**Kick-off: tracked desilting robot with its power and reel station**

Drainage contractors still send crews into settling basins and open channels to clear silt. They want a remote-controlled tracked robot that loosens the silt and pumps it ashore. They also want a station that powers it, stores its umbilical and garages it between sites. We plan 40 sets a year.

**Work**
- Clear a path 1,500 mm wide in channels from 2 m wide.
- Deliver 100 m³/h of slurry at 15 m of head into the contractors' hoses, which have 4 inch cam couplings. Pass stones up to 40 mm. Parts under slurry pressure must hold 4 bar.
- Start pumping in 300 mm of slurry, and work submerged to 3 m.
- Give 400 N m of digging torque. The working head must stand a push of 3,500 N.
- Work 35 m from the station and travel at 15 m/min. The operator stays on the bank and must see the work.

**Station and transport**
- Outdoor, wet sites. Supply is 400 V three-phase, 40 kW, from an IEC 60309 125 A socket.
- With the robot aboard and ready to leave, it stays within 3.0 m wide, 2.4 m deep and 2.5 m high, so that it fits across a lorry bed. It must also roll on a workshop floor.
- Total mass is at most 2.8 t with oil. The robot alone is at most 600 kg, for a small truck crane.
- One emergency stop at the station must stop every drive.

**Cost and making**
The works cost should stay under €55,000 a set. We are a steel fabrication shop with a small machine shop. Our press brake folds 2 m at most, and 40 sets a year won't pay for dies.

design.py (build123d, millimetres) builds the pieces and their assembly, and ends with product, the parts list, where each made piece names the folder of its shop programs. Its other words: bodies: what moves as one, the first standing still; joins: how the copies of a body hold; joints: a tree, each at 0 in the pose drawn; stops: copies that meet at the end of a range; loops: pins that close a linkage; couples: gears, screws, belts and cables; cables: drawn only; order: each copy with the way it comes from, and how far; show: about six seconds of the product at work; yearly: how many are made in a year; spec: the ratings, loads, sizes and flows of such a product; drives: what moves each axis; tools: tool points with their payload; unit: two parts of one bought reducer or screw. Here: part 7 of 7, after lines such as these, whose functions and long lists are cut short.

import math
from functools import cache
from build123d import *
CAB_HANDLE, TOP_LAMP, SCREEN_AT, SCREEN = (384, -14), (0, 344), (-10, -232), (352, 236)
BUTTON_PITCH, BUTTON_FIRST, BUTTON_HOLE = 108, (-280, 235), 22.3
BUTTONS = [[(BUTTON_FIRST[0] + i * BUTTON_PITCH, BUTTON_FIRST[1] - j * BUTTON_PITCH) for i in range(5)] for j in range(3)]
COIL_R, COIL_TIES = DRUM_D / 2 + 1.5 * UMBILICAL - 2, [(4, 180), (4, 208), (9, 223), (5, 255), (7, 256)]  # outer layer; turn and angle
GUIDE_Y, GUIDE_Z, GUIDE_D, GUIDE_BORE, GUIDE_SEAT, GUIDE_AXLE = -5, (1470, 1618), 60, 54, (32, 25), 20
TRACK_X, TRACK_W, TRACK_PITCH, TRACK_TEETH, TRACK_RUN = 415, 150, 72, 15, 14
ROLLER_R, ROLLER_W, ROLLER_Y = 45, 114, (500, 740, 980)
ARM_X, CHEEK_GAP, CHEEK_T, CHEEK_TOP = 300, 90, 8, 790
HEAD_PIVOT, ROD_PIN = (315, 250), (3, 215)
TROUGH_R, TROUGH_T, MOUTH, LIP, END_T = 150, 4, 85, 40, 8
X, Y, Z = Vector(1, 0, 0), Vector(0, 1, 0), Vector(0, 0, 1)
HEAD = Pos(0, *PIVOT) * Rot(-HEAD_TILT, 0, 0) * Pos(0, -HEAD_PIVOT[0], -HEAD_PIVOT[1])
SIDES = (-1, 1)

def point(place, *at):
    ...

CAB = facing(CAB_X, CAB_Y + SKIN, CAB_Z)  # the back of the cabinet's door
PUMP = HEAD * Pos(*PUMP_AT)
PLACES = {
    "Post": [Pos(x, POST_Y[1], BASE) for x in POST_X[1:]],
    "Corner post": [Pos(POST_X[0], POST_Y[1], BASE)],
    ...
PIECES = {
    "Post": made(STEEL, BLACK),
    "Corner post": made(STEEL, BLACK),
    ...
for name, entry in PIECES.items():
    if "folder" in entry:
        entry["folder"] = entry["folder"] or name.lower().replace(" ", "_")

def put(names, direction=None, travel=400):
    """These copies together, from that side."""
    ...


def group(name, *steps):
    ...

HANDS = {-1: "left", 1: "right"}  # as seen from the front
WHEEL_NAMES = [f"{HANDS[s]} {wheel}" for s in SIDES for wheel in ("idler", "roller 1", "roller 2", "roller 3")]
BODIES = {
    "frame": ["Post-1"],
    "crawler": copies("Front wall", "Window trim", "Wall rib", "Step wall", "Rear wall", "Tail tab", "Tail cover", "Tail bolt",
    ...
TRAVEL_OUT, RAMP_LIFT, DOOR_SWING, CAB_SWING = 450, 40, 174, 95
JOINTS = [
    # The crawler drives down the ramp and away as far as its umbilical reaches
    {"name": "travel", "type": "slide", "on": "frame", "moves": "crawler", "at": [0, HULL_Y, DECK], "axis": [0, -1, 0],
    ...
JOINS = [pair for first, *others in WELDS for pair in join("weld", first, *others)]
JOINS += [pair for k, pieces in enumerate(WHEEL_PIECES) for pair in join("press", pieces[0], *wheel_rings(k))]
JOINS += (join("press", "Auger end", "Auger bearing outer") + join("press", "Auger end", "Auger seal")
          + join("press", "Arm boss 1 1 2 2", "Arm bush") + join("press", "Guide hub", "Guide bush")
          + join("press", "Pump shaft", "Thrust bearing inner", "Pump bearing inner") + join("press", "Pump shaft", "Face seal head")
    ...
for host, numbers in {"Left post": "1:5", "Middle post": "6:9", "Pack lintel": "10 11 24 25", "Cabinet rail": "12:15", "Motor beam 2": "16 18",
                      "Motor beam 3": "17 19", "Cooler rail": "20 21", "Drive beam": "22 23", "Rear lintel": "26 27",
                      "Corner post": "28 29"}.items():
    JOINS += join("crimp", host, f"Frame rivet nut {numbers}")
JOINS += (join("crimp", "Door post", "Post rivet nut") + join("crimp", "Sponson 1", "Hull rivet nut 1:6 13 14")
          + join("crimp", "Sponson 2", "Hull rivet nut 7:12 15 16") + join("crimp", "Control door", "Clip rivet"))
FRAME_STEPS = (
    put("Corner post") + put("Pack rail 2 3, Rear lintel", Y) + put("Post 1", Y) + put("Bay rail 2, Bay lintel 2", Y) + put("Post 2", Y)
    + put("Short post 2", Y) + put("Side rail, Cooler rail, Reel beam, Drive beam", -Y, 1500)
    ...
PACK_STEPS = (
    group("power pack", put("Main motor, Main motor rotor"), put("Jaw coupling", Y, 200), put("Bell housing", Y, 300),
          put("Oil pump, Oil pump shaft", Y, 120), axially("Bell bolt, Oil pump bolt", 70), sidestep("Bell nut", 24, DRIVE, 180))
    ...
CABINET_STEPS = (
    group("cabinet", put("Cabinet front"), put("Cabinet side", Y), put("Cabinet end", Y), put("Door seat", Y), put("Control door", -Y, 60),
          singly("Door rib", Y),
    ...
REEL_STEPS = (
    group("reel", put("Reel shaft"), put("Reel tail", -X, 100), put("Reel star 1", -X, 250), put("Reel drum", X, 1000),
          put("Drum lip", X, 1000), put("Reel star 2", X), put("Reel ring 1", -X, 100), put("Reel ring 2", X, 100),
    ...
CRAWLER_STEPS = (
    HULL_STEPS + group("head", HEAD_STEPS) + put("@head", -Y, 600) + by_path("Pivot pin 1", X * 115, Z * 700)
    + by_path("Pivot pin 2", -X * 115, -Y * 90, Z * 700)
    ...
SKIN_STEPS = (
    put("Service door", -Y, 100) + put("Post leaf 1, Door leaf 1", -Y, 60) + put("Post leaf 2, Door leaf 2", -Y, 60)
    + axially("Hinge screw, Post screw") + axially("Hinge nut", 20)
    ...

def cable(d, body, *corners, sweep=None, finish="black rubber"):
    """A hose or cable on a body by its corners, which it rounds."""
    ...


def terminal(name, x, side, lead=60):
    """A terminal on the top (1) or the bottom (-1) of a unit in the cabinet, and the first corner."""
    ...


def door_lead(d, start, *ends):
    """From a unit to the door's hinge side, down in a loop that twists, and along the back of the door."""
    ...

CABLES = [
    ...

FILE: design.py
    door_lead(6, terminal("Safety relay", 18, 1, 90), (-300, -70, -70), (BUTTONS[2][4][0], -70, -70), (*BUTTONS[2][4], -70),
              (*BUTTONS[2][4], -43)),
    door_lead(8, terminal("Controller", -80, 1, 110), (-300, SCREEN_AT[1], -85), (*SCREEN_AT, -85), (*SCREEN_AT, -43)),
    door_lead(8, terminal("Controller", 40, 1, 135), (-330, -200, -80), (-350, BUTTON_FIRST[1], -60),
              (BUTTON_FIRST[0], BUTTON_FIRST[1], -45), (*BUTTONS[0][4], -48)),
    *[cable(6, "control door", *[point(CAB, *at) for at in ((-350, row[0][1] - 60, -66), (-350, row[0][1], -46), (*row[-1], -46))],
            sweep=30, finish="grey plastic") for row in (BUTTONS[1], BUTTONS[2][:4])],
    cable(6, "control door", *[point(CAB, x, y, z) for x, y,
                               z in ((TOP_LAMP[0], BUTTON_FIRST[1], -50), (*TOP_LAMP, -70), (*TOP_LAMP, -40))], sweep=25,
          finish="grey plastic"),
]


def driven(distance):
    """What turns while the crawler drives so far."""
    radii = {"left track": TRACK_TEETH * TRACK_PITCH / 2 / math.pi, "right track": TRACK_TEETH * TRACK_PITCH / 2 / math.pi,
             "reel": COIL_R,
             "lower guide": GUIDE_D / 2, "upper guide": -GUIDE_D / 2, **{name: ROLLER_R for name in WHEEL_NAMES if "roller" in name}}
    return {"travel": distance, **{name: round(math.degrees(distance / radius), 1) for name, radius in radii.items()}}


product = {
    "name": "Tracked desilting robot with its power and reel station",
    "yearly": 40,
    "pieces": PIECES,
    "bodies": BODIES,
    "joins": JOINS,
    "joints": JOINTS,
    "stops": [{"joint": "service door", "at": 0, "between": ["Service door-1", "Door keeper-1"]},
              {"joint": "service door", "at": DOOR_SWING, "between": ["Hinge screw-1", "Post screw-1"]},
              {"joint": "control door", "at": 0, "between": ["Control door-1", "Door seal-1"]},
              {"joint": "control door", "at": CAB_SWING, "between": ["Pivot leaf-1", "Door seat-1"]}],
    "loops": [{"between": [f"{HANDS[s]} rod", "head"], "at": point(HEAD, s * ARM_X, *ROD_PIN), "axis": [1, 0, 0]} for s in SIDES],
    "couples": [*[{"follows": f"{HANDS[s]} idler", "drive": f"{HANDS[s]} track", "between": [f"Idler disc-{n}", f"Track sprocket-{n}"],
                   "belt": f"Track-{n}"} for n, s in enumerate(SIDES, 1)],
                {"follows": "auger motor", "drive": "auger", "ratio": 2, "between": ["Gearbox input-1", "Gearbox output-1"], "unit": True},
                {"follows": "reel motor", "drive": "reel", "between": ["Drive sprocket-1", "Reel sprocket-1"], "belt": "Reel chain-1"}],
    # On tracks and head the brake is the valve bank's load-holding valves. The head has two cylinders; one is listed, at its own pull
    "drives": [*[{"joint": f"{HANDS[s]} track", "by": [f"Travel motor-{n}", f"Travel motor shaft-{n}"], "rated": 350, "peak": 560,
                  "speed": 95, "brake": True} for n, s in enumerate(SIDES, 1)],
               {"joint": "head lift", "by": ["Cylinder barrel-2", "Cylinder rod-2"], "rated": 1500, "peak": 1700, "speed": 10,
                "brake": True},
               {"joint": "auger", "by": ["Auger motor-1", "Auger motor shaft-1"], "rated": 400, "peak": 500, "speed": 360},
               {"joint": "impeller", "by": ["Pump motor-1", "Pump motor shaft-1"], "rated": 60, "peak": 75, "speed": 17400},
               {"joint": "reel", "by": ["Gear motor-1", "Gear motor shaft-1"], "rated": 560, "peak": 840, "speed": 56, "brake": True},
               {"joint": "oil pump", "by": ["Main motor-1", "Main motor rotor-1"], "rated": 240, "peak": 550, "speed": 8850}],
    "tools": [{"on": "Trough-1", "at": point(HEAD, 0, -MOUTH, -TROUGH_R), "payload_kg": 40}],  # sludge in the trough, an estimate
    "cables": CABLES,
    "order": FRAME_STEPS + PACK_STEPS + CABINET_STEPS + REEL_STEPS + SKIN_STEPS + group("crawler", CRAWLER_STEPS)
        + put("@crawler", -Y, 2200),
    "show": [{"move": {**driven(TRAVEL_OUT), "oil pump": 720}, "seconds": 2},
             {"move": {"head lift": 32, "auger": 180, "oil pump": 1080}, "seconds": 1.2},
             {"move": {"auger": 900, "impeller": 2160, "oil pump": 1800}, "seconds": 2, "steady": True},
             {"move": {"head lift": 0, "oil pump": 2160}, "seconds": 1},
             {"move": {**driven(0), "oil pump": 2520}, "seconds": 1.5}],
    "spec": {"grams": 2300000, "volts": 400, "watts": 40000, "use": "outdoor, wet",
             "loads": [{"on": "Trough-1", "newtons": 3500, "way": [0, 1, 0]}, {"joint": "auger", "newton_metres": 400}],
             "flows": [{"of": "slurry", "bar": 4, "in": point(PUMP, 0, 0, 0), "out": point(PLACES["Hose coupling"][0], 0, 0, 40),
                        "bore": 40}]},
}
